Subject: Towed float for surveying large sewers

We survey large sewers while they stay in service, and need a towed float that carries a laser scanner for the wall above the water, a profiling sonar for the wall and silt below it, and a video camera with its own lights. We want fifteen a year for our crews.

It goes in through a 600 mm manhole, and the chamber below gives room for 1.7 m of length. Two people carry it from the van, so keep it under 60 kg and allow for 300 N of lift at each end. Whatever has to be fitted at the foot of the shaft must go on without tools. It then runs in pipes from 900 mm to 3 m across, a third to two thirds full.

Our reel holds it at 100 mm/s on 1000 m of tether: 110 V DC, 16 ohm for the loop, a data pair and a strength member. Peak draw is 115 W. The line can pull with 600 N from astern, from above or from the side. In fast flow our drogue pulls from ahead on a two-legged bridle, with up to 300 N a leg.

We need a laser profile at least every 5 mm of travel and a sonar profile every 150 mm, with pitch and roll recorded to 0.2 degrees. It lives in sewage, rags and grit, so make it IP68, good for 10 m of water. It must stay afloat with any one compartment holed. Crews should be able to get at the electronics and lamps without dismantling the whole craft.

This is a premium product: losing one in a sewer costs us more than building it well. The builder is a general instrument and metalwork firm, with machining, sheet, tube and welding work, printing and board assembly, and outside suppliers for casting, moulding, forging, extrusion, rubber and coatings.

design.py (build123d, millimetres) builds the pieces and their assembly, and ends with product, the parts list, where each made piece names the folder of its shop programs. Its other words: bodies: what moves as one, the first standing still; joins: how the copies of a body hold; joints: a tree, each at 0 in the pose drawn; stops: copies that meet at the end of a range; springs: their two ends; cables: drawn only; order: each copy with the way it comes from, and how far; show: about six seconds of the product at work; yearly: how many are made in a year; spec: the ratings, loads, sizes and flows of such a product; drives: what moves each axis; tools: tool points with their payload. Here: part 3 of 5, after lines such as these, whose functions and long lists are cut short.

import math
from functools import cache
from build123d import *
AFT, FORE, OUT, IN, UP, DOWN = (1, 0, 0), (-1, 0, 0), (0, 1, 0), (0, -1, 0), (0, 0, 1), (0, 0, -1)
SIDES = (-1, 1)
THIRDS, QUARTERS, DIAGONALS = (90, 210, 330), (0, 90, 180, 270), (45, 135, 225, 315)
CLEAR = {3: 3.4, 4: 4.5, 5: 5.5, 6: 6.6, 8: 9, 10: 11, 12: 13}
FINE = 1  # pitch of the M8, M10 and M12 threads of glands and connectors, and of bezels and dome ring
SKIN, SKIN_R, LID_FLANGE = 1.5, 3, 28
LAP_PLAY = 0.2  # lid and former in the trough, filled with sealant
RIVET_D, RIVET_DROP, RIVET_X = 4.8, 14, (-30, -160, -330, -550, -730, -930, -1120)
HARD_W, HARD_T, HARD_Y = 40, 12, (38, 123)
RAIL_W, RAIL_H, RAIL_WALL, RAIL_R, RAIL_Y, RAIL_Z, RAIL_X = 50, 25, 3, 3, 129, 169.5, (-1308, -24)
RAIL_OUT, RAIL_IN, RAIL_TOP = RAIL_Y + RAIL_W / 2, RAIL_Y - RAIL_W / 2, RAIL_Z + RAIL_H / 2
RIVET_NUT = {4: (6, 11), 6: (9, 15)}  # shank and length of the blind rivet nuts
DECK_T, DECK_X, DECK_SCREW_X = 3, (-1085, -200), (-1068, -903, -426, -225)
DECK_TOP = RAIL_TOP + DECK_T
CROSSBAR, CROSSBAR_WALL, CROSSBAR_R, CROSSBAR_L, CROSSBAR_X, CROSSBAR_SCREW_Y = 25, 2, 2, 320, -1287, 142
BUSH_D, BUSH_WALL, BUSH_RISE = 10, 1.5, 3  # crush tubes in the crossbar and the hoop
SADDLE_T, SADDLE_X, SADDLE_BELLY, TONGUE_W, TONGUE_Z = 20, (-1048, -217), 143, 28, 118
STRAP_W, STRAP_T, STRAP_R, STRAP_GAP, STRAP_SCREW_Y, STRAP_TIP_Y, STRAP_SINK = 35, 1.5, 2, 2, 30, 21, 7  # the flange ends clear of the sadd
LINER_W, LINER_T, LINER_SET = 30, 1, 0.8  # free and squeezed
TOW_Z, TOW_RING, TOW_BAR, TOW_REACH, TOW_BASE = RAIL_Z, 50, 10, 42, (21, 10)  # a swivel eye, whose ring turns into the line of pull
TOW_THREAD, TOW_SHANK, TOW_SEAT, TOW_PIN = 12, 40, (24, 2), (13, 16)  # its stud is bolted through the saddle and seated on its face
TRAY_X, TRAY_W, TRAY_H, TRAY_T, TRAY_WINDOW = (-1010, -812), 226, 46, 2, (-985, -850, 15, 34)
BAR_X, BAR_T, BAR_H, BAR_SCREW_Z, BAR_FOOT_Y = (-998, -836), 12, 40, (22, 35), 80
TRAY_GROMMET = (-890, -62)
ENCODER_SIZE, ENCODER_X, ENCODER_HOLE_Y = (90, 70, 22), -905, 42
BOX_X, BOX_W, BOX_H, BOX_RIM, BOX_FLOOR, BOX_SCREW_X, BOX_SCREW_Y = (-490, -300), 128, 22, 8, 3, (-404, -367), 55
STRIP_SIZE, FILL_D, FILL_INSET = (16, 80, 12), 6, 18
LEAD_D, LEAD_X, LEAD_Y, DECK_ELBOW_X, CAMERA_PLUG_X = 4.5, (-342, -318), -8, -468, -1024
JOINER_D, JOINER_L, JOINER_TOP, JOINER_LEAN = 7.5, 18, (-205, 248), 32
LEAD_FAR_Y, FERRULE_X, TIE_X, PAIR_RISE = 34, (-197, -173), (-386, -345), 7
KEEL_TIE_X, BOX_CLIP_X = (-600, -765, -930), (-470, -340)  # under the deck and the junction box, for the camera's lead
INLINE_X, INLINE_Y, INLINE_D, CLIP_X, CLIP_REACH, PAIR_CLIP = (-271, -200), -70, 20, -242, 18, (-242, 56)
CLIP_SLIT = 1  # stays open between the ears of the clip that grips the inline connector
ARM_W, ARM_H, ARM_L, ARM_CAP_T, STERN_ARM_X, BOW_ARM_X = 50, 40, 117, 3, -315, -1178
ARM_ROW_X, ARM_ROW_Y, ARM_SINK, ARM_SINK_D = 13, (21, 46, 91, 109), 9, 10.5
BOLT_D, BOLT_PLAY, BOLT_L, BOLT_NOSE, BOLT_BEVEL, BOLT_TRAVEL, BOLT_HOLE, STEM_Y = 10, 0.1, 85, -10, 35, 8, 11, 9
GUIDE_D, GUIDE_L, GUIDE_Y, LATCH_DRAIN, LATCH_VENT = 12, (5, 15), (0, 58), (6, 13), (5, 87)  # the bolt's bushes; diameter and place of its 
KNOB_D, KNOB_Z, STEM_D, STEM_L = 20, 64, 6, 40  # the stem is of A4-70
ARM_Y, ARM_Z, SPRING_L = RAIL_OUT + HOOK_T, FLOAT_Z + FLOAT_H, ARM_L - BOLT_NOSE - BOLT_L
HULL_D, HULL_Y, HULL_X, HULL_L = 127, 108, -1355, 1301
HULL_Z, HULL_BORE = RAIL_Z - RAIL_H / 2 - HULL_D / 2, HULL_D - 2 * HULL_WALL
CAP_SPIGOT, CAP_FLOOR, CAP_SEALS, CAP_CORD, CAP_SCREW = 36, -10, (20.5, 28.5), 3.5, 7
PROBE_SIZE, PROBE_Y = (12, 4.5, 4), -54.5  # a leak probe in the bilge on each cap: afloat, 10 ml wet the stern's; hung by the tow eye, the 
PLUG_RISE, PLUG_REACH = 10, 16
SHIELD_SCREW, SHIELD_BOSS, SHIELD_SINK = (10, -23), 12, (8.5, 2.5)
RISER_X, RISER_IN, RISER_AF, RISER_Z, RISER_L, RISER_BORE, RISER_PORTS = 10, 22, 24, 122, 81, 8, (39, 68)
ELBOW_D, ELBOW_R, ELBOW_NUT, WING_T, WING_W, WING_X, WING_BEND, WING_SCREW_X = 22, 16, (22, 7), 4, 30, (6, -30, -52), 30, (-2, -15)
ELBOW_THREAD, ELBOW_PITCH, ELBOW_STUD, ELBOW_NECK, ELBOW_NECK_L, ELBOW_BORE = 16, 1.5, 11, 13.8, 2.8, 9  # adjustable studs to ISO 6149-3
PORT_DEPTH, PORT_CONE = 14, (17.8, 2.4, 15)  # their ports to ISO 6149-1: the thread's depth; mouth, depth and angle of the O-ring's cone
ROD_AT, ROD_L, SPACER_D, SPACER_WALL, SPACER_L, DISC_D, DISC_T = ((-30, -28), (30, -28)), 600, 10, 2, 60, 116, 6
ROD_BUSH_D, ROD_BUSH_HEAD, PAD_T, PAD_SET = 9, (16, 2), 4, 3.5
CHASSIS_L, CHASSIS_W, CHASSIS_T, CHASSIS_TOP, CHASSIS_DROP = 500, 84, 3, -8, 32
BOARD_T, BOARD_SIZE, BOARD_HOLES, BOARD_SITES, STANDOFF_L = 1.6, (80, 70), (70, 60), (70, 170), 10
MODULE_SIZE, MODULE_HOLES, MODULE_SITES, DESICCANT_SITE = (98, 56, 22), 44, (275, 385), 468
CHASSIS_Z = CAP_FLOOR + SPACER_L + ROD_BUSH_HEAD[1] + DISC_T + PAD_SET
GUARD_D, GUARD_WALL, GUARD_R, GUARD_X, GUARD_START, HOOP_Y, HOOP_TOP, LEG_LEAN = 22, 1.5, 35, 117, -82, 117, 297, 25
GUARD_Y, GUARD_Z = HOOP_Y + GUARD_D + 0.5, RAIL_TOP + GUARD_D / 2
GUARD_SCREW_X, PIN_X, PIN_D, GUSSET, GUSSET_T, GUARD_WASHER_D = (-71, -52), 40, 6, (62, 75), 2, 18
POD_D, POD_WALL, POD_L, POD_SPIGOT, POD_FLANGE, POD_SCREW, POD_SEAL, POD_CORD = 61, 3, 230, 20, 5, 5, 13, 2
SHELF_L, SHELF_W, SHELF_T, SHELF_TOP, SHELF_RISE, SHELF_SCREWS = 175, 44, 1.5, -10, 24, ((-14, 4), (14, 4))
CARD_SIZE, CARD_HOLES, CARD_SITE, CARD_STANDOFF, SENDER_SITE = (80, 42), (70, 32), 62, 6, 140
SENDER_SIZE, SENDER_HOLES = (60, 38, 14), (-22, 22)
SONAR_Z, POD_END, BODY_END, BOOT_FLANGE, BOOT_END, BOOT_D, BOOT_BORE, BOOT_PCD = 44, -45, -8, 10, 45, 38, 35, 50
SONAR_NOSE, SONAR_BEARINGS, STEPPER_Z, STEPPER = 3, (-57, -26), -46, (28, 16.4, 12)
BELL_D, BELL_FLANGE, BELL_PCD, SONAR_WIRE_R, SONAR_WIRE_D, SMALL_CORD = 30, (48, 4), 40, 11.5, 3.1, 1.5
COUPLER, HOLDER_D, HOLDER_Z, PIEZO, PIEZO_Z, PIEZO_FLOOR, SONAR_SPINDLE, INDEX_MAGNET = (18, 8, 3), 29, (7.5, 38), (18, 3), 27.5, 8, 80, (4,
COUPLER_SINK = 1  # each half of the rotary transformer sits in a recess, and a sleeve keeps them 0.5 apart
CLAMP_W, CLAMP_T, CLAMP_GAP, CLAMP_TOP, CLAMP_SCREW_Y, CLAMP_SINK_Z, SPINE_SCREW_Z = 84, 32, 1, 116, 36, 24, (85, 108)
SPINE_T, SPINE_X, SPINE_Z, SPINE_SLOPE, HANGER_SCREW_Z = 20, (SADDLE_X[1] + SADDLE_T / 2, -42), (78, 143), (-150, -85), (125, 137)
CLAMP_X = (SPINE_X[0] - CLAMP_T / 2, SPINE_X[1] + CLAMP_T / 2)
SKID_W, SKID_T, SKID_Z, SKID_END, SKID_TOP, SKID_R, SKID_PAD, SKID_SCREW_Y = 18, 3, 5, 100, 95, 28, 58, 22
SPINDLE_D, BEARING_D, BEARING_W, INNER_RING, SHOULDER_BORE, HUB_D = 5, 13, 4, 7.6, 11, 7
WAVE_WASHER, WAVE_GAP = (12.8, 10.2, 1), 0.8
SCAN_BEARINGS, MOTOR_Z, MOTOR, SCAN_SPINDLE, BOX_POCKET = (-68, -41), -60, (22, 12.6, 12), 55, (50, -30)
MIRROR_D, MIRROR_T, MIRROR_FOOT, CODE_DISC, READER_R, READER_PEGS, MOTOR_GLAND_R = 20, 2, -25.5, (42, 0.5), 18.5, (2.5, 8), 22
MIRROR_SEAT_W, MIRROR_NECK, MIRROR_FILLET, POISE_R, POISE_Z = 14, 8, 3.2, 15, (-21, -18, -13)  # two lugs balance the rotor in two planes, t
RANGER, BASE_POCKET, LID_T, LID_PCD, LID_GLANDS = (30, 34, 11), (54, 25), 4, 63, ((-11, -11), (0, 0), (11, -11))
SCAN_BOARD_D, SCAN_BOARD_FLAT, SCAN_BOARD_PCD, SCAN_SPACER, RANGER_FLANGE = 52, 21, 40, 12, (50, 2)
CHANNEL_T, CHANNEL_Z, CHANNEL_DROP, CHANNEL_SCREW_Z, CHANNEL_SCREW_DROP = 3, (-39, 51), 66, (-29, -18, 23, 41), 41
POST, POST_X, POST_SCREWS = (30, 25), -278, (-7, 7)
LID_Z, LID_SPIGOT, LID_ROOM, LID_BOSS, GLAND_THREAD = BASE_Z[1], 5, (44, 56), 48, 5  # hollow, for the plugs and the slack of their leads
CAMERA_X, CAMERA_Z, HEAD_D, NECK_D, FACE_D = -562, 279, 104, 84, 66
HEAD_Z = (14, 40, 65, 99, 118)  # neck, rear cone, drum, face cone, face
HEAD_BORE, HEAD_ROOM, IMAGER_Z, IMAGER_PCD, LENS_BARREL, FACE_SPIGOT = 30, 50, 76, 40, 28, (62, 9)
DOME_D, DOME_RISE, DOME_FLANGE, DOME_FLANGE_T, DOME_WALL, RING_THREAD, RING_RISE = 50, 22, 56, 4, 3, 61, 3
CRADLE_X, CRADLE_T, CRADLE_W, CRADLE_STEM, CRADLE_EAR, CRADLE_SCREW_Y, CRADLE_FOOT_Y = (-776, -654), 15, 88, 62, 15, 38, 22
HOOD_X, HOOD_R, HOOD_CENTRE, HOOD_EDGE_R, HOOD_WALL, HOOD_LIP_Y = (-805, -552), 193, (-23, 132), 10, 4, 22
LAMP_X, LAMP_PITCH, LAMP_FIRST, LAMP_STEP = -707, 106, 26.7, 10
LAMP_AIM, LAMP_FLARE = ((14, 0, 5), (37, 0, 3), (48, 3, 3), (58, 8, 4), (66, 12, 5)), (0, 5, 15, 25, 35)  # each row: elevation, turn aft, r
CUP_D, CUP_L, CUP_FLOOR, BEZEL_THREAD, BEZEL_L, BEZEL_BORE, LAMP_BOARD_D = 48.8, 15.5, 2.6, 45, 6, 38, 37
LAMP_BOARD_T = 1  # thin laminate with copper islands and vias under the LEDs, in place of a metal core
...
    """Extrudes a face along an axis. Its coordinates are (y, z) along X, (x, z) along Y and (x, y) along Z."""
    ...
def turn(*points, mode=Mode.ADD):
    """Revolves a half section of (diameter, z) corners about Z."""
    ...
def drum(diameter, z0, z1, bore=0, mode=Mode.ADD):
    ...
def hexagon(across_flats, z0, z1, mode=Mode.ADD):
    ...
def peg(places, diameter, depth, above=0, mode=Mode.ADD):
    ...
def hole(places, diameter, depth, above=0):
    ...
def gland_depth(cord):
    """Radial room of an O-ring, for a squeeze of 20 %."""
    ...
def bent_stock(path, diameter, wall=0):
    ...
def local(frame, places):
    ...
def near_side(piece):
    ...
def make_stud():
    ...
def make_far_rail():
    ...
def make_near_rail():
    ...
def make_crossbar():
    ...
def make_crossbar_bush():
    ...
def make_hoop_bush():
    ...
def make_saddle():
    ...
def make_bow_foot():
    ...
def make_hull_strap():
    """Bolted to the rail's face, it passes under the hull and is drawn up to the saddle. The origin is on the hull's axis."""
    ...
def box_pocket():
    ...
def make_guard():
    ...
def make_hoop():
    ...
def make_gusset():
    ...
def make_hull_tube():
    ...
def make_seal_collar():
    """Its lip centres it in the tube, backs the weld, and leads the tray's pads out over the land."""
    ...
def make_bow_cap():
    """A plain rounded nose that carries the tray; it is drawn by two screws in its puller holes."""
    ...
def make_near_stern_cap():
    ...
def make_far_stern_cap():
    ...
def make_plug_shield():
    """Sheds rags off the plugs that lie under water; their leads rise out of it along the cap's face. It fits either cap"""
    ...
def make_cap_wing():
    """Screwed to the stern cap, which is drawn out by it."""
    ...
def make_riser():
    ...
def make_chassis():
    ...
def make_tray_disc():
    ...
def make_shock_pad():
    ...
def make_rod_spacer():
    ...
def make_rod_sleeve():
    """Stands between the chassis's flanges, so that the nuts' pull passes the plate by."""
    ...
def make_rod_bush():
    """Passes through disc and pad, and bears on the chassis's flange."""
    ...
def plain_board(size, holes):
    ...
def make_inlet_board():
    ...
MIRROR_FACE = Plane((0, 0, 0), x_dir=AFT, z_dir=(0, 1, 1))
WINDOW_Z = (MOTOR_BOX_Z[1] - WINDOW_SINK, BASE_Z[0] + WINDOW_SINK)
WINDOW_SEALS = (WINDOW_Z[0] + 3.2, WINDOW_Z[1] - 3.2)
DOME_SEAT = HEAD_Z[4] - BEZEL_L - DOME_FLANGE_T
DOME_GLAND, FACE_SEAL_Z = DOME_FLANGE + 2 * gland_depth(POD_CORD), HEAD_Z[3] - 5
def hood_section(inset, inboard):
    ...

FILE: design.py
def lamp_mouths(diameter):
    """From each side lamp's face outward; the upper rows' are flared."""
    for (row, _), lamp in zip(LAMP_CHAIN, local(PANEL, SIDE_LAMPS)):
        if LAMP_FLARE[row]:
            with Locations(lamp):
                Cone(diameter / 2, diameter / 2 + CUP_L * tan(LAMP_FLARE[row]), CUP_L, align=(Align.CENTER, Align.CENTER, Align.MIN), mode=Mode.SUBTRACT)


@cache
def make_far_panel():
    length, axis_z = HOOD_X[0] - HOOD_X[1], CAMERA_Z - DECK_TOP
    lamps, inserts = local(PANEL, SIDE_LAMPS), local(PANEL, TAB_INSERTS)
    with BuildPart() as skin:
        prism(hood_section(0, HOOD_LIP_Y), "X", length, 0)
        ends = skin.faces().filter_by(Axis.X).edges()
        fillet([e for e in ends if e.center().Y > HOOD_LIP_Y + 1 and e.center().Z > 1], HOOD_EDGE_R)
    with BuildPart() as room:
        prism(hood_section(HOOD_WALL, 0), "X", length + HOOD_WALL + 1, -HOOD_WALL - 1)
        hole(lamps, SOCKET_D + 2 * SOCKET_WALL, CUP_L + 2, above=2 * CUP_L)
        lamp_mouths(SOCKET_D + 2 * SOCKET_WALL)
        hole(inserts, 13, 13)
    with BuildPart() as part:
        add(skin.part)
        add(room.part, mode=Mode.SUBTRACT)
        hole(lamps, SOCKET_D, CUP_L, above=2 * CUP_L)
        lamp_mouths(SOCKET_D)
        hole(lamps, SOCKET_D - 8, CUP_L + 3)
        hole(inserts, 6, 11)
        hole(local(PANEL, [END_LAMP_FOOT]), END_LAMP_SPIGOT + 0.6, HOOD_WALL + 1)
        hole(local(PANEL, [spot(HOOD_X[1], *LAMP_SOCKET, AFT)]), 10.6, HOOD_WALL + 1)
        hole(local(PANEL, [spot(HOOD_X[1], PANEL_HOLE_Y, z, AFT) for z in PANEL_HOLE_Z]), PANEL_HOLE_D, HOOD_WALL + 1, above=1)
        prism(disc(POD_D + 2, 0, axis_z) + oblong(-1, POD_D / 2 + 1, -1, axis_z), "X", length - 1, 1, Mode.SUBTRACT)
        for x0, x1 in COVER_EARS:
            prism(oblong(x0 - 1 - HOOD_X[1], x1 + 1 - HOOD_X[1], -EAR_REACH, EAR_REACH + 1, 3), "Z", axis_z - CRADLE_EAR - 5, HOOD_R, Mode.SUBTRACT)
    return part.part


def make_near_panel():
    return near_side(make_far_panel())


def lamp_bore():
    """Corners inside a lamp, from the thread's mouth down to the lead's hole."""
    minor, gland, floor = BEZEL_THREAD - FINE, LENS_D + 2 * gland_depth(SMALL_CORD), CUP_FLOOR - CUP_L
    shoulder = -BEZEL_L - BEZEL_RELIEF
    return [(BEZEL_THREAD, 0), (BEZEL_THREAD, 1.5 - BEZEL_L), (minor, 1.5 - BEZEL_L), (minor, shoulder), (gland, shoulder), (gland, -BEZEL_L - GLAND_DEPTH),
            (LENS_D + 0.2, -BEZEL_L - GLAND_DEPTH), (LENS_D + 0.2, -LENS_SEAT), (LAMP_BOARD_D + 1, -LENS_SEAT), (LAMP_BOARD_D + 1, floor),
            (LAMP_WIRE_HOLE, floor)]


CUP_SEAT = -CUP_L - CUP_TAIL[1]
CUP_END = CUP_SEAT - CUP_NIPPLE[1]


def make_lamp_cup():
    """Its tail stands through the panel, and is drawn onto the heat strap, on thermal paste, by a nut on the hollow nipple."""
    tail, nipple = CUP_TAIL[0], CUP_NIPPLE[0]
    with BuildPart() as part:
        turn(*lamp_bore(), (LAMP_WIRE_HOLE, CUP_END), (nipple - 1.4, CUP_END), (nipple, CUP_END + 0.7), (nipple, CUP_SEAT), (tail, CUP_SEAT), (tail, -CUP_L),
             (CUP_D - 1, -CUP_L), (CUP_D, 0.5 - CUP_L), (CUP_D, 0))
    return part.part

def heat_strap(rows, *knee):
    """A strip that rises from its foot on the gap pad and is folded onto the tails of one file of lamps"""
    seats = raised([lamp_place(row, 0) for row in rows], CUP_SEAT)
    middle, foot = lamp_place(rows[0], 0).position.X + HEAT_SHIFT, DECK_TOP + HEAT_PAD_SET
    flats, sides = [Plane((0, 0, foot), z_dir=DOWN), *knee, *map(Plane, seats)], [middle + s * HEAT_W / 2 for s in SIDES]
    start = [Vector(x, HEAT_PAD_Y[0], foot) for x in sides]
    with BuildPart() as part:
        for flat, following in zip(flats, flats[1:]):
            along, angle = flat.z_dir.cross(following.z_dir).normalized(), flat.z_dir.get_angle(following.z_dir)
            crease, setback = [flat.intersect(following).intersect(Plane.YZ.offset(x)) for x in sides], 2 * HEAT_T * tan(angle / 2)
            end, inward = [p - along.cross(flat.z_dir) * setback for p in crease], flat.z_dir * -HEAT_T
            extrude(Face(Wire.make_polygon(start + end[::-1])), amount=HEAT_T, dir=-flat.z_dir)
            revolve(Face(Wire.make_polygon(end + [p + inward for p in end[::-1]])), Axis(end[0] + 2 * inward, along), angle)
            start = [p + along.cross(following.z_dir) * setback for p in crease]
        top = flats[-1]
        across = (Vector(AFT) - top.z_dir * top.z_dir.X).normalized() * HEAT_TIP / 2
        extrude(Face(Wire.make_polygon(start + [top.origin + across, top.origin - across])), amount=HEAT_T, dir=-top.z_dir)
        peg(seats[-1:], HEAT_TIP, HEAT_T)
        hole(seats, CLEAR[CUP_NIPPLE[0]], HEAT_T)
    return part.part


@cache
def make_far_long_heat_strap():
    return heat_strap(LONG_ROWS)


def make_near_long_heat_strap():
    return near_side(make_far_long_heat_strap())


@cache
def make_far_short_heat_strap():
    return heat_strap(SHORT_ROWS, Plane((0, HEAT_KNEE_Y, 0), z_dir=OUT))


def make_near_short_heat_strap():
    return near_side(make_far_short_heat_strap())


def make_end_lamp_body():
    foot, tip = -END_LAMP_L, -END_LAMP_L - HOOD_WALL - 1
    with BuildPart() as part:
        turn(*lamp_bore(), (LAMP_WIRE_HOLE, tip), (END_LAMP_SPIGOT - 1, tip), (END_LAMP_SPIGOT, tip + 0.5), (END_LAMP_SPIGOT, foot), (END_LAMP_D - 6, foot),
             (END_LAMP_D - 6, -CUP_L - 2), (END_LAMP_D, -CUP_L + 1), (END_LAMP_D, -2), (END_LAMP_D - 4, 0))
    return part.part


def make_bezel():
    nose = BEZEL_THREAD - 1.4
    with BuildPart() as part:
        turn((BEZEL_BORE, -BEZEL_L), (nose, -BEZEL_L), (nose, 1.6 - BEZEL_L), (BEZEL_THREAD, 2.3 - BEZEL_L), (BEZEL_THREAD, -0.7), (nose, 0), (BEZEL_BORE, 0))
        hole(circle_of(BEZEL_BORE + 3, 0, (0, 180)), 1.2, 2)
    return part.part


def make_lamp_board():
    with BuildPart() as part:
        drum(LAMP_BOARD_D, 0, LAMP_BOARD_T, 3)
        hole(circle_of(2 * LENS_PEG_R, LAMP_BOARD_T, QUARTERS[1::2]), LENS_PEG_D + 0.2, LAMP_BOARD_T)
    return part.part


def make_tab():
    with BuildPart() as part:
        prism(oblong(-TAB_W / 2, TAB_W / 2, TAB_Z[0] - RAIL_Z, TAB_Z[1] - RAIL_Z, 2), "Y", 0, TAB_T)
        hole([spot(0, TAB_T, 0, OUT)], CLEAR[6], TAB_T)
        hole([spot(s * TAB_SCREW_GAP / 2, TAB_T, TAB_SCREW_Z - RAIL_Z, OUT) for s in SIDES], CLEAR[5], TAB_T)
    return part.part


COVER_EARS = ((HOOD_X[0] - 10, COVER_SCREW_X[0] + EAR_W / 2), (COVER_SCREW_X[1] - EAR_W / 2, COVER_SCREW_X[1] + EAR_W / 2))


def make_hood_cover():
    """Rolled; its ears lie in notches of the panels."""
    def sector(half_width):
        angle = math.degrees(math.asin(half_width / COVER_R))
        wedge = outline((0, 0), (2 * COVER_R * tan(angle), 2 * COVER_R), (-2 * COVER_R * tan(angle), 2 * COVER_R))
        return (disc(2 * COVER_R) - disc(2 * (COVER_R - COVER_T))) & wedge
    with BuildPart() as part:
        prism(sector(HOOD_LIP_Y - 0.5), "X", *HOOD_X)
        prism(sector(EAR_REACH), "X", HOOD_X[0], COVER_EARS[0][1] - 2)
        prism(sector(EAR_REACH - 4), "X", *COVER_EARS[1])
        hole(COVER_SCREWS, CLEAR[4], COVER_T + 1, above=1)
        hole(COWL_SCREWS, CLEAR[5], COVER_T + 1, above=1)
    return part.part


def make_lead_cowl():
    """Closes over the lead behind the camera, and gives no hand a hold. The craft is carried by crossbar and hoop, and lowered on its tow eye."""
    bore, outside, (half, tip) = 2 * COVER_R, 2 * (COVER_R + COWL_WALL), COWL_TONGUE
    low = DECK_TOP + TRAY_H + COWL_GAP - (COVER_TOP - COVER_R)
    with BuildPart() as part:
        turn((0, -COWL_L), (outside, -COWL_L, COWL_R), (outside, tip), (bore, tip), (bore, COWL_WALL - COWL_L, COWL_R - COWL_WALL),
            (0, COWL_WALL - COWL_L))
        prism(oblong(-outside, outside, -outside, low), "Z", -COWL_L - 1, tip + 1, Mode.SUBTRACT)
        for s in SIDES:
            prism(oblong(s * half, s * outside, 0, outside), "Z", -COWL_GAP, tip + 1, Mode.SUBTRACT)
        hole(local(COWL, within(COVER, raised(COWL_SCREWS, COWL_WALL))), CLEAR[5], COWL_WALL + 1, above=1)
    return part.part


# ---------------------------------------------------------------- bought parts

SOCKET_HEAD = {3: (5.5, 2.5), 4: (7, 3), 5: (8.5, 4), 6: (10, 5), 8: (13, 6)}
BUTTON_HEAD = {3: (5.7, 1.65, 2), 4: (7.6, 2.2, 2.5), 5: (9.5, 2.75, 3), 6: (10.5, 3.3, 4)}
LOCK_NUT = {3: (5.5, 4), 4: (7, 5), 5: (8, 6.2), 12: (18, 14.4)}
WASHER = {5: (5.3, 10, 1), 6: (6.4, 12, 1.6), 8: (8.4, 16, 1.6), 12: (13, 24, 2.5)}


def shank(d, length):
    return (0, -length), (0.8 * d, -length), (d, 0.1 * d - length)


@cache
def socket_screw(d, length):
    head, key = SOCKET_HEAD[d]
    with BuildPart() as part:
        turn(*shank(d, length), (d, 0), (head, 0), (head, 0.9 * d), (0.9 * head, d), (0, d))
        hexagon(key, 0.45 * d, d, Mode.SUBTRACT)
    return part.part


@cache
def button_screw(d, length):
    head, high, key = BUTTON_HEAD[d]
    with BuildPart() as part:
        turn(*shank(d, length), (d, 0), (head, 0), (head, 0.15 * high), (0.8 * head, 0.65 * high), (0.5 * head, high), (0, high))
        hexagon(key, 0.3 * high, high, Mode.SUBTRACT)
    return part.part


@cache
def flat_screw(d, length):
    with BuildPart() as part:
        turn(*shank(d, length), (d, -0.62 * d), (2.24 * d, 0), (0, 0))
        hexagon(0.63 * d, -0.45 * d, 0, Mode.SUBTRACT)
    return part.part


@cache
def hex_nut(d, flats, high):
    with BuildPart() as part:
        hexagon(flats, 0, high)
        hole([spot(0, 0, high)], d, high)
    return part.part


def lock_nut(d):
    return hex_nut(d, *LOCK_NUT[d])


@cache
def sleeve(outside, bore, z0, z1):
    with BuildPart() as part:
        drum(outside, z0, z1, bore)
    return part.part


def washer(d):
    bore, outside, thick = WASHER[d]
    return sleeve(outside, bore, 0, thick)


@cache
def o_ring(bore, cord):
    with BuildPart() as part:
        Torus((bore + cord) / 2, cord / 2)
    return part.part


@cache
def lathe_shape(*points):
    with BuildPart() as part:
        turn(*points)
    return part.part


def clinch_nut(d, body, high, pilot):
    return lathe_shape((d, -0.9), (pilot, -0.9), (pilot, 0), (body, 0), (body, high), (d, high))


def rivet_nut(d):
    outside, length = RIVET_NUT[d]
    return sleeve(outside, d, -length, 0)


def blind_rivet():
    head, grip, bulb = 2 * RIVET_D, 2 * SKIN + LAP_PLAY, RIVET_D + 2
    return lathe_shape((0, -grip - 3), (RIVET_D, -grip - 3), (bulb, -grip - 1), (bulb, -grip), (RIVET_D, -grip), (RIVET_D, 0), (head, 0), (head, 0.4),
        (0.7 * head, 1.3), (2.5, 1.6), (2.5, 0), (0, 0))


def eye_bolt(d, length, collar, centre, ring, bar):
    with BuildPart() as part:
        turn(*shank(d, length), (d, 0), (collar, 0), (collar, 3), (bar + 2, centre - ring / 2 + bar / 2), (0, centre - ring / 2 + bar / 2))
        with Locations(Location((0, 0, centre), (90, 0, 0))):
            Torus((ring - bar) / 2, bar / 2)
    return part.part


def swivel_stud():
    (seat, rim), (flats, high), (pin, head) = TOW_SEAT, TOW_BASE, TOW_PIN
    with BuildPart() as part:
        turn(*shank(TOW_THREAD, TOW_SHANK), (TOW_THREAD, 0), (seat, 0), (seat, rim), (pin, rim), (pin, high + 5), (head, high + 5), (head, high + 8), (0, high + 8))
        hexagon(flats, rim, high)
    return part.part


def swivel_ring():
    """Turns on the stud's headed pin."""
    (collar, foot), (pin, head), play = TOW_BASE, TOW_PIN, 0.04
    with BuildPart() as part:
        turn((0, foot + play), (collar, foot + play), (collar, foot + 9), (TOW_BAR + 2, foot + 14), (0, foot + 14))
        with Locations(Location((0, 0, TOW_REACH), (90, 0, 0))):
            Torus((TOW_RING - TOW_BAR) / 2, TOW_BAR / 2)
        drum(pin + 2 * play, foot, foot + 5, mode=Mode.SUBTRACT)
        drum(head + 2 * play, foot + 5 - play, foot + 8 + play, mode=Mode.SUBTRACT)
    return part.part


def ball_knob():
    with BuildPart() as part:
        Sphere(KNOB_D / 2)
        split(bisect_by=Plane.XY.offset(-8))
        hole([spot(0, 0, -8, DOWN)], STEM_D, 10)
    return part.part


def ball_lock_pin():
    with BuildPart() as part:
        turn(*shank(PIN_D, 34), (PIN_D, 0), (11, 0), (11, 10), (18, 12), (18, 15), (7, 16), (7, 19), (0, 19))
        with Locations(*radial(PIN_D - 2, -GUARD_D - 1.3, (90, 270))):
            Sphere(1.5)
        with Locations(Location((18.5, 0, 13), (90, 0, 0))):
            Torus(11, 0.8)
    return part.part


def connector(length):
    """A wet-mate bulkhead socket, M10 x 1, with its face seal, locking sleeve and plug."""
    with BuildPart() as part:
        turn((0, -length), (10, -length), (10, 0), (14, 0), (14, 7), (15, 7), (15, 17), (11, 18), (8, 26), (0, 26))
        hexagon(16, 0, 5)
    return part.part


def angled_connector():
    """The same socket with a right-angle plug, which swivels until its sleeve is locked."""
    with BuildPart() as part:
        turn((0, -10), (10, -10), (10, 0), (15, 0), (15, PLUG_RISE + 7, 2), (0, PLUG_RISE + 7))
        hexagon(16, 0, 5)
        peg([spot(PLUG_REACH, 0, PLUG_RISE, AFT)], 9, PLUG_REACH)
    return part.part


def deck_elbow():
    with BuildPart() as part:
        turn((0, -10), (10, -10), (10, 0), (17, 0), (17, 11), (0, 11))
        peg([spot(6, 0, 11, AFT)], 18, 28)
        peg([spot(18, 0, 11, AFT)], 15, 14)
    return part.part


def camera_plug():
    with BuildPart() as part:
        turn((0, -10), (10, -10), (10, 0), (20, 0), (20, 26), (0, 26))
        lean = spot(-25, 0, 60, (-sin(30), 0, cos(30)))
        peg([lean], 19, 46)
        peg([lean], 24, 12)
    return part.part


def lamp_socket():
    with BuildPart() as part:
        turn((0, -12), (10, -12), (10, 0), (14, 0), (14, 24), (10, 24), (10, 16), (0, 16))
        hexagon(16, 0, 5)
    return part.part


def lamp_plug():
    with BuildPart() as part:
        turn((0, -7), (10, -7), (10, 0), (20, 0), (20, 18), (16, 20), (16, 40), (12, 42), (11, 54), (0, 54))
        peg([spot(24, 0, 4, (cos(20), 0, -sin(20)))], 13, 22)
    return part.part


def gland(d, flats, bore):
    with BuildPart() as part:
        turn((0, -GLAND_THREAD), (d, -GLAND_THREAD), (d, 0), (flats - 0.5, 0), (flats - 0.5, 7), (flats - 2.5, 9), (0, 9))
        hexagon(flats, 0, 2.5)
        hole([spot(0, 0, 9)], bore, 9 + GLAND_THREAD)
    return part.part


def grommet(sheet):
    return lathe_shape((LEAD_D, -sheet - 1.5), (11, -sheet - 1.5), (11, -sheet), (8, -sheet), (8, 0), (11, 0), (11, 1.5), (LEAD_D, 1.5))


def purge_valve():
    with BuildPart() as part:
        turn((0, -5), (12, -5), (12, 0), (13, 0), (13, 8), (15, 8), (15, 17, 5), (0, 17))
        hexagon(17, 0, 4)
    return part.part


def riser_elbow():
    """From the stern cap's port up to the riser; the origin is on the riser's foot. Each stud is turned until it points right, and then locked by its nut."""
    def centre_line(out):
        first, last = (tuple(place.position) for place in raised(ELBOW_PORTS, out))
        return [first, (0, 0, first[2], ELBOW_R), last]
    free = ELBOW_NUT[1] + 1
    stud = lathe_shape((0, -ELBOW_STUD), (ELBOW_THREAD, -ELBOW_STUD), (ELBOW_THREAD, -ELBOW_NECK_L), (ELBOW_NECK, -ELBOW_NECK_L), (ELBOW_NECK, 0),
        (ELBOW_THREAD, 0), (ELBOW_THREAD, free), (0, free))
    with BuildPart() as part:
        bent_stock(centre_line(free), ELBOW_D)
        add([place * stud for place in ELBOW_PORTS])
        way = line_through(centre_line(-ELBOW_STUD))
        sweep(Plane(way @ 0, z_dir=way % 0) * disc(ELBOW_BORE), way, mode=Mode.SUBTRACT)
    return part.part


def inline_connector():
    length, d = INLINE_X[1] - INLINE_X[0], INLINE_D
    return lathe_shape((0, 0), (12, 0), (d - 2, 4), (d - 2, 20), (d, 20), (d, 39), (d - 3, 39), (d - 3, 41), (d, 41), (d, length - 10), (d - 2, length - 10),
        (d - 2, length - 5), (10, length), (0, length))


def p_clip(bore, reach=CLIP_REACH, slit=0):
    """With a slit between its ears, the screw draws it tight on what it holds."""
    ears = 2 + slit
    with BuildPart() as part:
        prism(disc(bore + 2, -reach, bore / 2 + 1) + oblong(-reach, 6, 0, ears) - disc(bore, -reach, bore / 2 + 1), "X", -6, 6)
        if slit:
            prism(oblong(-reach, 6, 1, 1 + slit), "X", -6, 6, Mode.SUBTRACT)
        hole([spot(0, 0, ears)], CLEAR[4], ears)
    return part.part


def strap_liner():
    middle = HULL_D + LINER_SET
    with BuildPart() as part:
        prism((disc(middle + LINER_T) - disc(middle - LINER_T)) & oblong(-HULL_D, HULL_D, -HULL_D, 0), "X", -LINER_W / 2, LINER_W / 2)
    return part.part


def cable_tie():
    """On its stand-off"""
    foot = DECK_TOP - PAIR_Z - PAIR_RISE
    with BuildPart() as part:
        prism(oblong(-6.6, 6.6, -3.6, 3.6, 3.5) + oblong(-2.5, 2.5, foot, 8) - oblong(-5.6, 5.6, -2.6, 2.6, 2.5), "X", -1.8, 1.8)
        prism(oblong(-6, 6, -6, 6, 1), "Z", foot, foot + 1.5)
    return part.part


def twin_ferrule():
    with BuildPart() as part:
        prism(oblong(-7.5, 7.5, -4.5, 4.5, 4) - oblong(-5.6, 5.6, -2.6, 2.6, 2.5), "X", *FERRULE_X)
    return part.part


def block(length, width, high):
    with BuildPart() as part:
        prism(oblong(-length / 2, length / 2, -width / 2, width / 2, 1.5), "Z", 0, high)
    return part.part


def transceiver():
    with BuildPart() as part:
        add(block(*SENDER_SIZE))
        hole([spot(x, 0, 0, DOWN) for x in SENDER_HOLES], 3, 6)
    return part.part


def video_encoder():
    with BuildPart() as part:
        add(block(*ENCODER_SIZE))
        prism(oblong(-20, 20, -ENCODER_HOLE_Y - 7, ENCODER_HOLE_Y + 7, 3), "Z", 0, 2)
        hole([spot(0, s * ENCODER_HOLE_Y, 2) for s in SIDES], CLEAR[4], 2)
    return part.part


def flanged_module():
    length, width, high = MODULE_SIZE
    with BuildPart() as part:
        prism(oblong(-length / 2, length / 2, -width / 2, width / 2, 3), "Z", 0, 2)
        prism(oblong(11 - length / 2, length / 2 - 11, -width / 2, width / 2, 2), "Z", 2, high)
        hole([spot(s * MODULE_HOLES, 0, 2) for s in SIDES], CLEAR[3], 2)
    return part.part


def circuit_module(size, holes):
    with BuildPart() as part:
        add(plain_board(size, holes))
        prism(oblong(10 - size[0] / 2, size[0] / 2 - 10, 6 - size[1] / 2, size[1] / 2 - 6, 1), "Z", BOARD_T, BOARD_T + 7)
    return part.part


def terminal_strip():
    with BuildPart() as part:
        add(block(*STRIP_SIZE))
        hole([spot(x, y, STRIP_SIZE[2]) for x in (-5, 5) for y in range(-35, 40, 10)], 4, 3)
    return part.part


def box_gel():
    """Fills the box up to the deck, round the strip, the grommets and the back of the deck elbow."""
    socket = [spot(DECK_ELBOW_X, 0, 0)]
    with BuildPart() as part:
        prism(box_pocket(), "Z", BOX_FLOOR - BOX_H, 0)
        peg(FILL_HOLES, FILL_D, BOX_FLOOR)
        add(BOX.inverse() * TERMINALS * block(*STRIP_SIZE), mode=Mode.SUBTRACT)
        hole(local(DECK, GROMMETS), 11, 1.5)
        hole(socket, 19, 5)
        hole(socket, 10, 10 - DECK_T)
    return part.part


def code_reader():
    with BuildPart() as part:
        add(block(12, 8, 2.5))
        peg(READER_HOLES, READER_PEGS[0] - 0.05, 2)
    return part.part


def stator(size, poles):
    """A wound lamination stack; leads pass between its coils."""
    outside, bore, length = size
    with BuildPart() as part:
        drum(outside - 0.04, 0, length, bore)
        hole(circle_of((outside + bore) / 2 + 0.8, length, range(90, 450, 360 // poles)), (outside - bore) / 4 + 0.2, length)
    return part.part


def rotor(size):
    return sleeve(size[1] - 0.6, HUB_D + 0.04, 0, size[2])


def dowel(length):
    return lathe_shape((0, 0), (SPINDLE_D - 1, 0), (SPINDLE_D, 0.5), (SPINDLE_D, length - 0.5), (SPINDLE_D - 1, length), (0, length))


def set_screw(length):
    with BuildPart() as part:
        turn(*shank(3, length), (3, 0), (0, 0))
        hexagon(1.5, -1.5, 0, Mode.SUBTRACT)
    return part.part


def scan_mirror():
    with BuildPart() as part:
        with BuildSketch():
            Ellipse(MIRROR_D / 2, MIRROR_D / 2 / cos(45))
        extrude(amount=-MIRROR_T)
    return part.part


def rangefinder():
    barrel, body, length = RANGER
    start, seat = WINDOW_Z[1], BASE_POCKET[1]
    flange, thick = RANGER_FLANGE
    with BuildPart() as part:
        turn((0, start - 2), (barrel - 8, start), (barrel - 0.1, start), (barrel - 0.1, seat), (flange, seat), (flange, seat + thick), (body, seat + thick),
             (body, seat + length), (0, seat + length))
        hole(raised(SCAN_BOARD_POSTS, thick), CLEAR[3], thick)
    return part.part


def dome():
    foot, rim, top = DOME_SEAT, DOME_SEAT + DOME_FLANGE_T, DOME_SEAT + DOME_FLANGE_T + DOME_RISE
    r = DOME_D / 2
    with BuildPart() as part:
        with BuildSketch(Plane.XZ):
            with BuildLine():
                Polyline((r - DOME_WALL, rim + 3), (r - DOME_WALL, foot), (DOME_FLANGE / 2, foot), (DOME_FLANGE / 2, rim), (r, rim), (r, rim + 3))
                RadiusArc((r, rim + 3), (0, top), -r - 1)
                Line((0, top), (0, top - DOME_WALL))
                RadiusArc((0, top - DOME_WALL), (r - DOME_WALL, rim + 3), r - 1)
            make_face()
        revolve(axis=Axis.Z)
    return part.part


def imager():
    with BuildPart() as part:
        turn((0, IMAGER_Z), (HEAD_ROOM - 1, IMAGER_Z), (HEAD_ROOM - 1, IMAGER_Z + 4), (LENS_BARREL, IMAGER_Z + 4), (LENS_BARREL, DOME_SEAT),
            (LENS_BARREL + 6, DOME_SEAT + 4),
             (LENS_BARREL + 6, DOME_SEAT + 16, 9), (0, DOME_SEAT + 18))
        hole(raised(IMAGER_SCREWS, 4), CLEAR[3], 4)
    return part.part


def quad_lens():
    """One moulding with a collimator over each of the four LEDs."""
    with BuildPart() as part:
        turn((0, -LENS_SEAT), (LENS_D, -LENS_SEAT), (LENS_D, -BEZEL_L), (BEZEL_BORE - 0.4, -BEZEL_L), (BEZEL_BORE - 0.4, -1), (0, -1))
        with Locations(*circle_of(2 * LED_R, -LENS_SEAT, DIAGONALS)):
            Cone(6, 2, 5, align=(Align.CENTER, Align.CENTER, Align.MIN), mode=Mode.SUBTRACT)
        peg(circle_of(2 * LENS_PEG_R, -LENS_SEAT, QUARTERS[1::2]), LENS_PEG_D, CUP_L - CUP_FLOOR - LENS_SEAT - 0.3)
    return part.part


def lamp_potting(length):
    """Fills the lead's hole from the lamp's floor, and stands in a bead round the leads behind it."""
    d = LAMP_WIRE_HOLE - 0.04
    return lathe_shape((0, 0), (0, -length - 2), (6, -length - 2), (8, -length), (d, -length), (d, 0))


def gap_pad():
    with BuildPart() as part:
        prism(oblong(*HEAT_PAD_X, *HEAT_PAD_Y), "Z", 0, HEAT_PAD_T)
    return part.part


# ---------------------------------------------------------------- where each copy stands

def mirrored(frame):
    return Pos(frame.position.X, -frame.position.Y, frame.position.Z)


def along(frame, *heights):
    return [frame * Pos(0, 0, z) for z in heights]


HOME = Location()
COLLARS = within(HULLS, [HOME, Pos(0, 0, HULL_L) * Rot(0, 180, 0)])
STRAPS = [Pos(x, s * HULL_Y, HULL_Z) * Rot(0, 0, 90 - 90 * s) for s in SIDES for x in SADDLE_X]
BOARD_SEATS = within(CHASSIS, [Pos(site, 0, STANDOFF_L - CHASSIS_T) for site in BOARD_SITES])
MODULE_SEATS = within(CHASSIS, [Pos(site, 0, 0) for site in MODULE_SITES])
CARD_SEATS = within(SHELVES, [Pos(CARD_SITE, 0, CARD_STANDOFF - SHELF_T)])
DISC_Z = (CHASSIS_Z - PAD_SET - DISC_T, CHASSIS_Z + CHASSIS_L + PAD_SET)
ROD_ENDS = raised(RODS, DISC_Z[1] + DISC_T - CAP_FLOOR)
TOW_SEATS = spot(SPINE_X[0], 0, TOW_Z, AFT, OUT), spot(SPINE_X[0] - SADDLE_T, 0, TOW_Z, FORE, UP)
LAMP_FILES = [Pos(column * LAMP_PITCH, 0, 0) for column in (1, 0)]
LAMP_SOCKETS = both_sides([spot(HOOD_X[1], *LAMP_SOCKET, AFT, UP)])
CLIPS = [Pos(CLIP_HOLES[0].position), Pos(CLIP_HOLES[1].position) * Rot(0, 0, 180)]
BOX, INLINE_Z, PAIR_Z = Pos(0, 0, RAIL_TOP), DECK_TOP + INLINE_D / 2 + 1, DECK_TOP + 8
KEEL_TIE_Z = RAIL_TOP - (PAIR_Z + PAIR_RISE - DECK_TOP)
TERMINALS = spot(BOX_SCREW_X[0], 0, RAIL_TOP, DOWN, AFT)
SCAN_BOARD_Z = BASE_POCKET[1] + RANGER_FLANGE[1] + SCAN_SPACER
SPINE_FACES = (CLAMP_X[0] - CLAMP_T / 2, CLAMP_X[1] + CLAMP_T / 2)
BEARING_SEATS = along(SONAR, *SONAR_BEARINGS) + along(SCANNER, *SCAN_BEARINGS)

PLACES = {
    # frame
    "Near rail": [mirrored(RAIL)],
    "Far rail": [RAIL],
    "Saddle": SADDLES,
    "Crossbar": [Pos(CROSSBAR_X, 0, RAIL_TOP + CROSSBAR / 2)],
    "Crossbar bush": both_sides(raised([CROSSBAR_NUT], CROSSBAR_WALL)),
    "Small rivet nut": both_sides(DECK_NUTS + [SPARE_NUT]),
    "Large rivet nut": both_sides(GUARD_NUTS + TAB_NUTS + [CROSSBAR_NUT]),
    "Spare screw": both_sides([SPARE_NUT]),
    "Blanking screw": both_sides(RAIL_BLANKS),
    "Crossbar washer": both_sides(raised([CROSSBAR_NUT], CROSSBAR)),
    "Crossbar screw": both_sides(raised([CROSSBAR_NUT], CROSSBAR + WASHER[6][2])),
    "Stud": both_sides(STUDS),
    "Stud washer": both_sides(turned_over(raised(STUDS, -RAIL_W))),
    "Stud screw": both_sides(turned_over(raised(STUDS, -RAIL_W - WASHER[6][2]))),
    "Hull strap": STRAPS,
    "Strap liner": STRAPS,
    "Strap washer": both_sides(raised(STRAP_BOLTS, STRAP_T)),
    "Strap bolt": both_sides(raised(STRAP_BOLTS, STRAP_T + WASHER[8][2])),
    "Strap nut": [spot(x, s * STRAP_SCREW_Y, SADDLE_BELLY - STRAP_GAP - STRAP_T, DOWN) for s in SIDES for x in SADDLE_X],
    "Strap screw": within(SADDLES, raised(STRAP_SCREWS, -STRAP_SINK)),
    "Tow stud": [TOW_SEATS[0]],
    "Tow eye": [TOW_SEATS[0]],
    "Tow washer": [TOW_SEATS[1]],
    "Tow nut": raised(TOW_SEATS[1:], WASHER[TOW_THREAD][2]),
    "Bow foot": [SADDLES[0] * Pos(0, 0, -SADDLE_T)],
    "Bow foot screw": BOW_FOOT_SCREWS,
    "Bow foot washer": turned_over(raised(BOW_FOOT_SCREWS, -2 * SADDLE_T)),
    "Bow foot nut": turned_over(raised(BOW_FOOT_SCREWS, -2 * SADDLE_T - WASHER[5][2])),
    # guard
    "Guard": [HOME],
    "Hoop": [HOME],
    "Gusset": both_sides([spot(GUARD_X, GUARD_Y, GUARD_Z, (0, -cos(LEG_LEAN), sin(LEG_LEAN)), FORE)], flat=True),
    "Hoop bush": both_sides(GUARD_NUTS),
    "Guard washer": both_sides(raised(GUARD_NUTS, GUARD_D + BUSH_RISE)),
    "Guard screw": both_sides(raised(GUARD_NUTS, GUARD_D + BUSH_RISE + WASHER[6][2])),
    "Lock pin": PINS,
    # hulls
    "Hull tube": HULLS,
    "Seal collar": COLLARS,
    "Bow cap": HULLS,
    "Near stern cap": STERN_CAPS[:1],
    "Far stern cap": STERN_CAPS[1:],
    "Hull seal": [place for frame in COLLARS for place in along(frame, *CAP_SEALS)],
    "Cap screw": within(COLLARS, CAP_SCREWS),
    "Cap wing": STERN_CAPS,
    "Wing screw": within(STERN_CAPS, raised(WING_SCREWS, WING_T)),
    "Elbow": RISERS,
    "Elbow nut": within(RISERS, ELBOW_PORTS),
    "Elbow seal": within(RISERS, raised(ELBOW_PORTS, -PORT_CONE[1] / 2)),
    "Riser": RISERS,
    "Purge valve": within(RISERS, [Pos(0, 0, RISER_L)]),
    "Riser connector": within(RISERS, RISER_SOCKETS),
    "Stern connector": [cap * port for cap, ports in zip(STERN_CAPS, STERN_PORTS) for port in ports],
    "Plug shield": SHIELDS,
    "Shield screw": within(SHIELDS, raised(SHIELD_SCREWS, -SHIELD_SINK[1])),
    "Tray rod": within(HULLS, raised(RODS, ROD_L - 7.6)),
    "Rod spacer": within(HULLS, RODS),
    "Rod bush": within(HULLS, raised(RODS, DISC_Z[0] - CAP_FLOOR) + turned_over(ROD_ENDS)),

    "Rod sleeve": within(HULLS, raised(RODS, CHASSIS_Z + CHASSIS_T - CAP_FLOOR)),
    "Tray disc": [place for frame in HULLS for place in along(frame, *DISC_Z)],
    "Shock pad": [place for frame in HULLS for place in along(frame, DISC_Z[0] + DISC_T, DISC_Z[1] - PAD_T)],
    "Chassis": CHASSIS,
    "Rod nut": within(HULLS, raised(ROD_ENDS, ROD_BUSH_HEAD[1])),
    "Board standoff": within(CHASSIS, BOARD_POSTS),
    "Module nut": within(CHASSIS, MODULE_NUTS),
    "Inlet board": BOARD_SEATS[0:1],
    "Lamp driver board": BOARD_SEATS[1:2],
    "Control board": BOARD_SEATS[2:3],
    "Ethernet switch": BOARD_SEATS[3:4],
    "Board screw": within(CHASSIS, raised(BOARD_POSTS, STANDOFF_L + BOARD_T)),
    "Lamp converter": MODULE_SEATS[0:1],
    "Instrument converter": MODULE_SEATS[1:2],
    "Tether modem": MODULE_SEATS[2:3],
    "Inclinometer": MODULE_SEATS[3:4],
    "Module screw": within(CHASSIS, raised(turned_over(MODULE_NUTS), CHASSIS_T + 2)),
    "Desiccant": within(CHASSIS, [Pos(DESICCANT_SITE, 0, 0)]),
    "Leak probe": within(COLLARS, [Pos(0, PROBE_Y, CAP_SPIGOT)]),
    # pods
    "Sonar pod": PODS[:1],
    "Camera barrel": PODS[1:],
    "Sonar cap": PODS[:1],
    "Camera cap": PODS[1:],
    "Pod seal": [place for frame in PODS for place in along(frame, POD_SEAL, POD_L - POD_SEAL)],
    "Pod screw": within(PODS, POD_CAP_SCREWS + POD_MOUTH_SCREWS),
    "Sonar plug": [PODS[0] * spot(0, 0, -POD_FLANGE, DOWN, OUT)],
    "Pod connector": [PODS[1] * spot(0, 0, -POD_FLANGE, DOWN)],
    "Shelf": SHELVES,
    "Shelf screw": within(PODS, raised(SHELF_HOLES, SHELF_T)),
    "Card standoff": within(SHELVES, CARD_POSTS),
    "Card screw": within(SHELVES, raised(CARD_POSTS, CARD_STANDOFF + BOARD_T)),
    # sonar
    "Sonar board": CARD_SEATS[:1],
    "Transceiver screw": within(SHELVES[0], SENDER_SCREWS),
    "Sonar transceiver": [SHELVES[0] * Pos(SENDER_SITE, 0, 0)],
    "Sonar body": [SONAR],
    "Sonar bell": [SONAR],
    "Bell seal": along(SONAR, POD_END - POD_SPIGOT + 5),
    "Bell screw": within(SONAR, raised(BELL_SCREWS, BELL_FLANGE[1])),
    "Bell potting": within(SONAR, BELL_LEADS),
    "Filler screw": within(SONAR, OIL_FILLER),
    "Oil cushion": along(SONAR, BOOT_END - 3),
    "Stepper stator": along(SONAR, STEPPER_Z),
    "Stepper rotor": along(SONAR, STEPPER_Z),
    "Sonar spindle": along(SONAR, SONAR_BEARINGS[0]),
    "Sonar hub": [SONAR],
    "Sonar sleeve": [SONAR],
    "Bearing outer ring": BEARING_SEATS,
    "Bearing inner ring": BEARING_SEATS,
    "Wave washer": raised(BEARING_SEATS[::2], -WAVE_GAP / 2),
    "Coupler stator": along(SONAR, SONAR_NOSE - COUPLER_SINK),
    "Coupler rotor": along(SONAR, HOLDER_Z[0] + COUPLER_SINK),
    "Transducer holder": [SONAR],
    "Holder screw": within(SONAR, raised(HOLDER_SET_SCREW, (SPINDLE_D - HOLDER_D) / 2 + 10)),
    "Transducer": within(SONAR, radial(2 * PIEZO_FLOOR, PIEZO_Z, (270,))),
    "Index magnet": within(SONAR, circle_of(2 * SONAR_WIRE_R, HOLDER_Z[0], (270,))),
    "Index switch": within(SONAR, circle_of(2 * SONAR_WIRE_R, SONAR_NOSE, (270,))),
    "Sonar boot": [SONAR],
    "Boot seal": along(SONAR, BODY_END + 5),
    "Boot screw": within(SONAR, raised(BOOT_SCREWS, -4)),
    "Cage": [SONAR],
    "Spine": [HOME],
    "Hanger screw": HANGER_SCREWS,
    "Upper clamp": CLAMPS,
    "Lower clamp": CLAMPS,
    "Clamp screw": within(CLAMPS, CLAMP_SCREWS),
    "Spine screw": [spot(SPINE_FACES[0], 0, z, FORE) for z in SPINE_SCREW_Z] + [spot(SPINE_FACES[1] + t, 0, z, AFT)
        for z, t in zip(SPINE_SCREW_Z, (0, SKID_T))],
    "Skid": [HOME],
    "Skid screw": SKID_HOLES,
    "Bundle clip": SPINE_CLIPS,
    "Lead clip": [LINK_CLIP] + BOX_CLIPS,
    "Lead clip screw": raised(SPINE_CLIPS + [LINK_CLIP] + BOX_CLIPS, 2),
    # deck
    "Deck": [DECK],
    "Deck screw": both_sides(raised(DECK_NUTS, DECK_T)),
    "Junction box": [BOX],
    "Box screw": BOX_SCREWS,
    "Terminal strip": [TERMINALS],
    "Box gel": [BOX],
    "Deck grommet": GROMMETS,
    "Deck elbow": DECK_SOCKETS[:1],
    "Camera plug": DECK_SOCKETS[1:],
    "Socket nut": turned_over(raised(DECK_SOCKETS, -DECK_T) + raised(LAMP_SOCKETS, -HOOD_WALL - 1)),
    "Inline connector": [axial(INLINE_X[0], INLINE_Y, INLINE_Z)],
    "Lead connector": [spot(JOINER_TOP[0], x, JOINER_TOP[1], (-sin(JOINER_LEAN), 0, -cos(JOINER_LEAN))) for x, _ in LID_GLANDS[::2]],
    "Large clip": CLIPS[:1],
    "Small clip": CLIPS[1:],
    "Cable tie": [Pos(x, PAIR_CLIP[1], PAIR_Z + PAIR_RISE) for x in TIE_X] + turned_over([Pos(x, 0, KEEL_TIE_Z) for x in KEEL_TIE_X]),
    "Twin ferrule": [Pos(0, PAIR_CLIP[1], PAIR_Z)],
    "Clip screw": raised(CLIP_HOLES[:1], 2 + CLIP_SLIT) + raised(CLIP_HOLES[1:], 2),
    "Clip nut": turned_over(raised(CLIP_HOLES, -DECK_T)),
    "Tray bar": [Pos(x, 0, DECK_TOP) for x in BAR_X],
    "Tray cover": [DECK],
    "Tray screw": within(DECK, TRAY_SCREWS),
    "Tray grommet": [Pos(*TRAY_GROMMET, DECK_TOP + TRAY_H)],
    "Video encoder": [Pos(ENCODER_X, 0, DECK_TOP)],
    "Encoder screw": raised(ENCODER_HOLES, 2),
    "Encoder nut": turned_over(raised(ENCODER_HOLES, -DECK_T)),
    "Foot screw": [place for row in UNDER_DECK.values() for place in row],
    # laser scanner
    "Scanner post": [Pos(POST_X, 0, DECK_TOP)],
    "Scanner channel": [SCANNER],
    "Post screw": within(SCANNER, POST_TOP_SCREWS),
    "Channel screw": within(SCANNER, raised(CHANNEL_SCREWS, CHANNEL_T)),
    "Scanner brace": [SCANNER],
    "Brace screw": within(SCANNER, raised(BRACE_SCREWS, CHANNEL_T)),
    "Motor box": [SCANNER],
    "Motor can": [SCANNER],
    "Motor bell": [SCANNER],
    "Lead bush": within(SCANNER, MOTOR_LEAD_HOLE),
    "Mirror stator": along(SCANNER, MOTOR_Z),
    "Mirror rotor": along(SCANNER, MOTOR_Z),
    "Mirror spindle": along(SCANNER, SCAN_BEARINGS[0]),
    "Scanner hub": [SCANNER],
    "Mirror sleeve": [SCANNER],
    "Mirror holder": [SCANNER],
    "Mirror screw": within(SCANNER, raised(MIRROR_SET_SCREW, (SPINDLE_D - MIRROR_SEAT_W) / 2 + 4)),
    "Mirror": [SCANNER * Location(MIRROR_FACE)],
    "Code disc": along(SCANNER, MIRROR_FOOT),
    "Code reader": [SCANNER * Pos(0, READER_R, BOX_POCKET[1])],
    "Scan window": [SCANNER],
    "Window seal": along(SCANNER, WINDOW_SEALS[0]),
    "Small window seal": along(SCANNER, WINDOW_SEALS[1]),
    "Window ring": [SCANNER],
    "Window screw": within(SCANNER, WINDOW_SCREWS),
    "Scanner base": [SCANNER],
    "Rangefinder": [SCANNER],
    "Scanner spacer": within(SCANNER, raised(SCAN_BOARD_POSTS, RANGER_FLANGE[1])),
    "Scanner board": along(SCANNER, SCAN_BOARD_Z),
    "Scanner board screw": within(SCANNER, raised(SCAN_BOARD_POSTS, RANGER_FLANGE[1] + SCAN_SPACER + BOARD_T)),
    "Lid seal": along(SCANNER, LID_Z - LID_SPIGOT / 2),
    "Scanner lid": [SCANNER],
    "Gland": within(SCANNER, SCAN_GLANDS),
    "Motor gland": within(SCANNER, MOTOR_GLAND),
    "Scanner nose": [SCANNER],
    "Nose screw": within(SCANNER, LID_SCREWS),
    # camera
    "Image processor": CARD_SEATS[1:],
    "Camera head": [CAMERA],
    "Face seal": along(CAMERA, FACE_SEAL_Z),
    "Face screw": within(CAMERA, FACE_SCREWS),
    "Camera face": [CAMERA],
    "Imager": [CAMERA],
    "Imager screw": within(CAMERA, raised(IMAGER_SCREWS, 4)),
    "Dome": [CAMERA],
    "Dome seal": along(CAMERA, HEAD_Z[4] - BEZEL_L - 1.4),
    "Dome ring": [CAMERA],
    "Prong blade": BLADES,
    "Prong": BLADES,
    "Blade screw": within(BLADES, BLADE_HOLES),
    "Cradle": CRADLES,
    "Fore cradle cap": CRADLES[:1],
    "Cradle cap": CRADLES[1:],
    "Cradle screw": within(CRADLES, CRADLE_SCREWS),
    # lamp hood
    "Near panel": [mirrored(PANEL)],
    "Far panel": [PANEL],
    "Tab insert": both_sides(TAB_INSERTS),
    "Tab": [Pos(x, s * RAIL_OUT, RAIL_Z) * Rot(0, 0, 90 - 90 * s) for s in SIDES for x in TAB_X],
    "Upper tab screw": both_sides(raised(TAB_INSERTS, TAB_T)),
    "Lower tab screw": both_sides(raised(TAB_NUTS, TAB_T)),
    "Lamp cup": both_sides(SIDE_LAMPS),
    "Near long heat strap": LAMP_FILES,
    "Far long heat strap": LAMP_FILES,
    "Near short heat strap": LAMP_FILES,
    "Far short heat strap": LAMP_FILES,
    "Cup nut": turned_over(raised(both_sides(SIDE_LAMPS), CUP_SEAT - HEAT_T)),
    "Gap pad": [Pos(0, -sum(HEAT_PAD_Y), DECK_TOP), DECK],
    "End lamp body": both_sides(raised([END_LAMP_FOOT], END_LAMP_L)),
    "Lamp board": raised(LAMPS, CUP_FLOOR - CUP_L),
    "Lamp potting": raised(both_sides(SIDE_LAMPS), CUP_FLOOR - CUP_L),
    "End lamp potting": raised(LAMPS[::11], CUP_FLOOR - CUP_L),
    "Lens": LAMPS,
    "Lens seal": raised(LAMPS, -BEZEL_L - GLAND_DEPTH / 2),
    "Bezel": LAMPS,
    "Lamp socket": LAMP_SOCKETS,
    "Lamp plug": raised(LAMP_SOCKETS, 24),
    "Hood cover": [COVER],
    "Cover screw": within(COVER, COVER_SCREWS),
    "Lead cowl": [COWL],
    "Cowl screw": within(COVER, raised(COWL_SCREWS, COWL_WALL)),
    # floats
    "Near trough": [mirrored(FLOAT)],
    "Far trough": [FLOAT],
    "Near lid": [mirrored(FLOAT)],
    "Far lid": [FLOAT],
    "Near core": [mirrored(FLOAT)],
    "Far core": [FLOAT],
    "Transom": [mirrored(FLOAT), FLOAT],
    "Former": [mirrored(FLOAT), FLOAT],
    "Bow plate": both_sides([FLOAT * Location(BOW_PLANE.offset(SKIN / 2))], flat=True),
    "Lid rivet": both_sides(within(FLOAT, LID_RIVETS)),
    "Former rivet": both_sides(within(FLOAT, FORMER_RIVETS)),
    "Hard point": both_sides(within(ARMS, [Pos(ARM_ROW_X, 0, -SKIN - HARD_T / 2)]), flat=True),
    "Near bow arm": [mirrored(BOW_ARM)],
    "Far bow arm": [BOW_ARM],
    "Near stern arm": [mirrored(STERN_ARM)],
    "Far stern arm": [STERN_ARM],
    "Arm screw": both_sides(within(ARMS, raised(ARM_HOLES[1:], -ARM_SINK))),
    "Arm cap": [Pos(x, s * ARM_Y, ARM_Z) * Rot(0, 0, 90 - 90 * s) for s in SIDES for x in (BOW_ARM_X, STERN_ARM_X)],
    "Arm cap screw": both_sides(within(ARMS, ARM_CAP_SCREWS)),
    "Near bow hook": [mirrored(BOW_ARM)],
    "Far bow hook": [BOW_ARM],
    "Near stern hook": [mirrored(STERN_ARM)],
    "Far stern hook": [STERN_ARM],
    "Hook screw": both_sides(within(ARMS, HOOK_SCREWS)),
    "Eye bolt": both_sides([BOW_ARM * BOW_EYE, STERN_ARM * STERN_EYE]),
    "Latch bolt": both_sides([LATCH]),
    "Short latch bush": both_sides(raised([LATCH], GUIDE_Y[0])),
    "Long latch bush": both_sides(raised([LATCH], GUIDE_Y[1])),
    "Latch spring": both_sides(raised([LATCH], BOLT_NOSE + BOLT_L)),
    "Latch stem": both_sides([BOW_ARM * Pos(0, STEM_Y, KNOB_Z + 1.5)]),
    "Latch knob": both_sides([BOW_ARM * Pos(0, STEM_Y, KNOB_Z)]),
}


def placed(name, piece):
    return [place * piece for place in PLACES[name]]


if __name__ == "__main__":
    assembly = Compound(children=[
        *placed("Near rail", make_near_rail()),  # Near rail
        *placed("Far rail", make_far_rail()),  # Far rail
        *placed("Saddle", make_saddle()),  # Saddle
        *placed("Crossbar", make_crossbar()),  # Crossbar
        *placed("Crossbar bush", make_crossbar_bush()),  # Crossbar bush
        *placed("Small rivet nut", rivet_nut(4)),  # Small rivet nut
        *placed("Large rivet nut", rivet_nut(6)),  # Large rivet nut
        *placed("Spare screw", button_screw(4, 10)),  # Spare screw
        *placed("Blanking screw", button_screw(3, 6)),  # Blanking screw
        *placed("Crossbar washer", washer(6)),  # Crossbar washer
        *placed("Crossbar screw", socket_screw(6, 40)),  # Crossbar screw
        *placed("Stud", make_stud()),  # Stud
        *placed("Stud washer", washer(6)),  # Stud washer
        *placed("Stud screw", socket_screw(6, 55)),  # Stud screw
        *placed("Hull strap", make_hull_strap()),  # Hull strap
        *placed("Strap liner", strap_liner()),  # Strap liner
        *placed("Strap washer", washer(8)),  # Strap washer
        *placed("Strap bolt", socket_screw(8, 70)),  # Strap bolt
        *placed("Strap nut", clinch_nut(6, 11, 4, 8.7)),  # Strap nut
        *placed("Strap screw", socket_screw(6, 45)),  # Strap screw
        *placed("Tow stud", swivel_stud()),  # Tow stud
        *placed("Tow eye", swivel_ring()),  # Tow eye
        *placed("Tow washer", washer(TOW_THREAD)),  # Tow washer
        *placed("Tow nut", lock_nut(TOW_THREAD)),  # Tow nut
        *placed("Bow foot", make_bow_foot()),  # Bow foot
        *placed("Bow foot screw", socket_screw(5, 50)),  # Bow foot screw
        *placed("Bow foot washer", washer(5)),  # Bow foot washer
        *placed("Bow foot nut", lock_nut(5)),  # Bow foot nut
        *placed("Guard", make_guard()),  # Guard
        *placed("Hoop", make_hoop()),  # Hoop
        *placed("Gusset", make_gusset()),  # Gusset
        *placed("Hoop bush", make_hoop_bush()),  # Hoop bush
        *placed("Guard washer", sleeve(GUARD_WASHER_D, WASHER[6][0], 0, WASHER[6][2])),  # Guard washer
        *placed("Guard screw", socket_screw(6, 40)),  # Guard screw
        *placed("Lock pin", ball_lock_pin()),  # Lock pin
        *placed("Hull tube", make_hull_tube()),  # Hull tube
        *placed("Seal collar", make_seal_collar()),  # Seal collar
        *placed("Bow cap", make_bow_cap()),  # Bow cap
        *placed("Near stern cap", make_near_stern_cap()),  # Near stern cap
        *placed("Far stern cap", make_far_stern_cap()),  # Far stern cap
        *placed("Hull seal", o_ring(112, CAP_CORD)),  # Hull seal
        *placed("Cap screw", button_screw(4, 8)),  # Cap screw
        *placed("Cap wing", make_cap_wing()),  # Cap wing
        *placed("Wing screw", button_screw(5, 12)),  # Wing screw
        *placed("Elbow", riser_elbow()),  # Elbow
        *placed("Elbow nut", hex_nut(ELBOW_THREAD, *ELBOW_NUT)),  # Elbow nut
        *placed("Elbow seal", o_ring(13.3, 2.2)),  # Elbow seal
        *placed("Riser", make_riser()),  # Riser
        *placed("Purge valve", purge_valve()),  # Purge valve
        *placed("Riser connector", connector(6)),  # Riser connector
        *placed("Stern connector", angled_connector()),  # Stern connector
        *placed("Plug shield", make_plug_shield()),  # Plug shield
        *placed("Shield screw", button_screw(4, 25)),  # Shield screw
        *placed("Tray rod", sleeve(5, 0, -ROD_L, 0)),  # Tray rod
        *placed("Rod spacer", make_rod_spacer()),  # Rod spacer
        *placed("Rod bush", make_rod_bush()),  # Rod bush
        *placed("Rod sleeve", make_rod_sleeve()),  # Rod sleeve
        *placed("Tray disc", make_tray_disc()),  # Tray disc
        *placed("Shock pad", make_shock_pad()),  # Shock pad
        *placed("Chassis", make_chassis()),  # Chassis
        *placed("Rod nut", lock_nut(5)),  # Rod nut
        *placed("Board standoff", sleeve(4.2, 3, 0, STANDOFF_L)),  # Board standoff
        *placed("Module nut", clinch_nut(3, 6.3, 1.5, 4.2)),  # Module nut
        *placed("Inlet board", make_inlet_board()),  # Inlet board
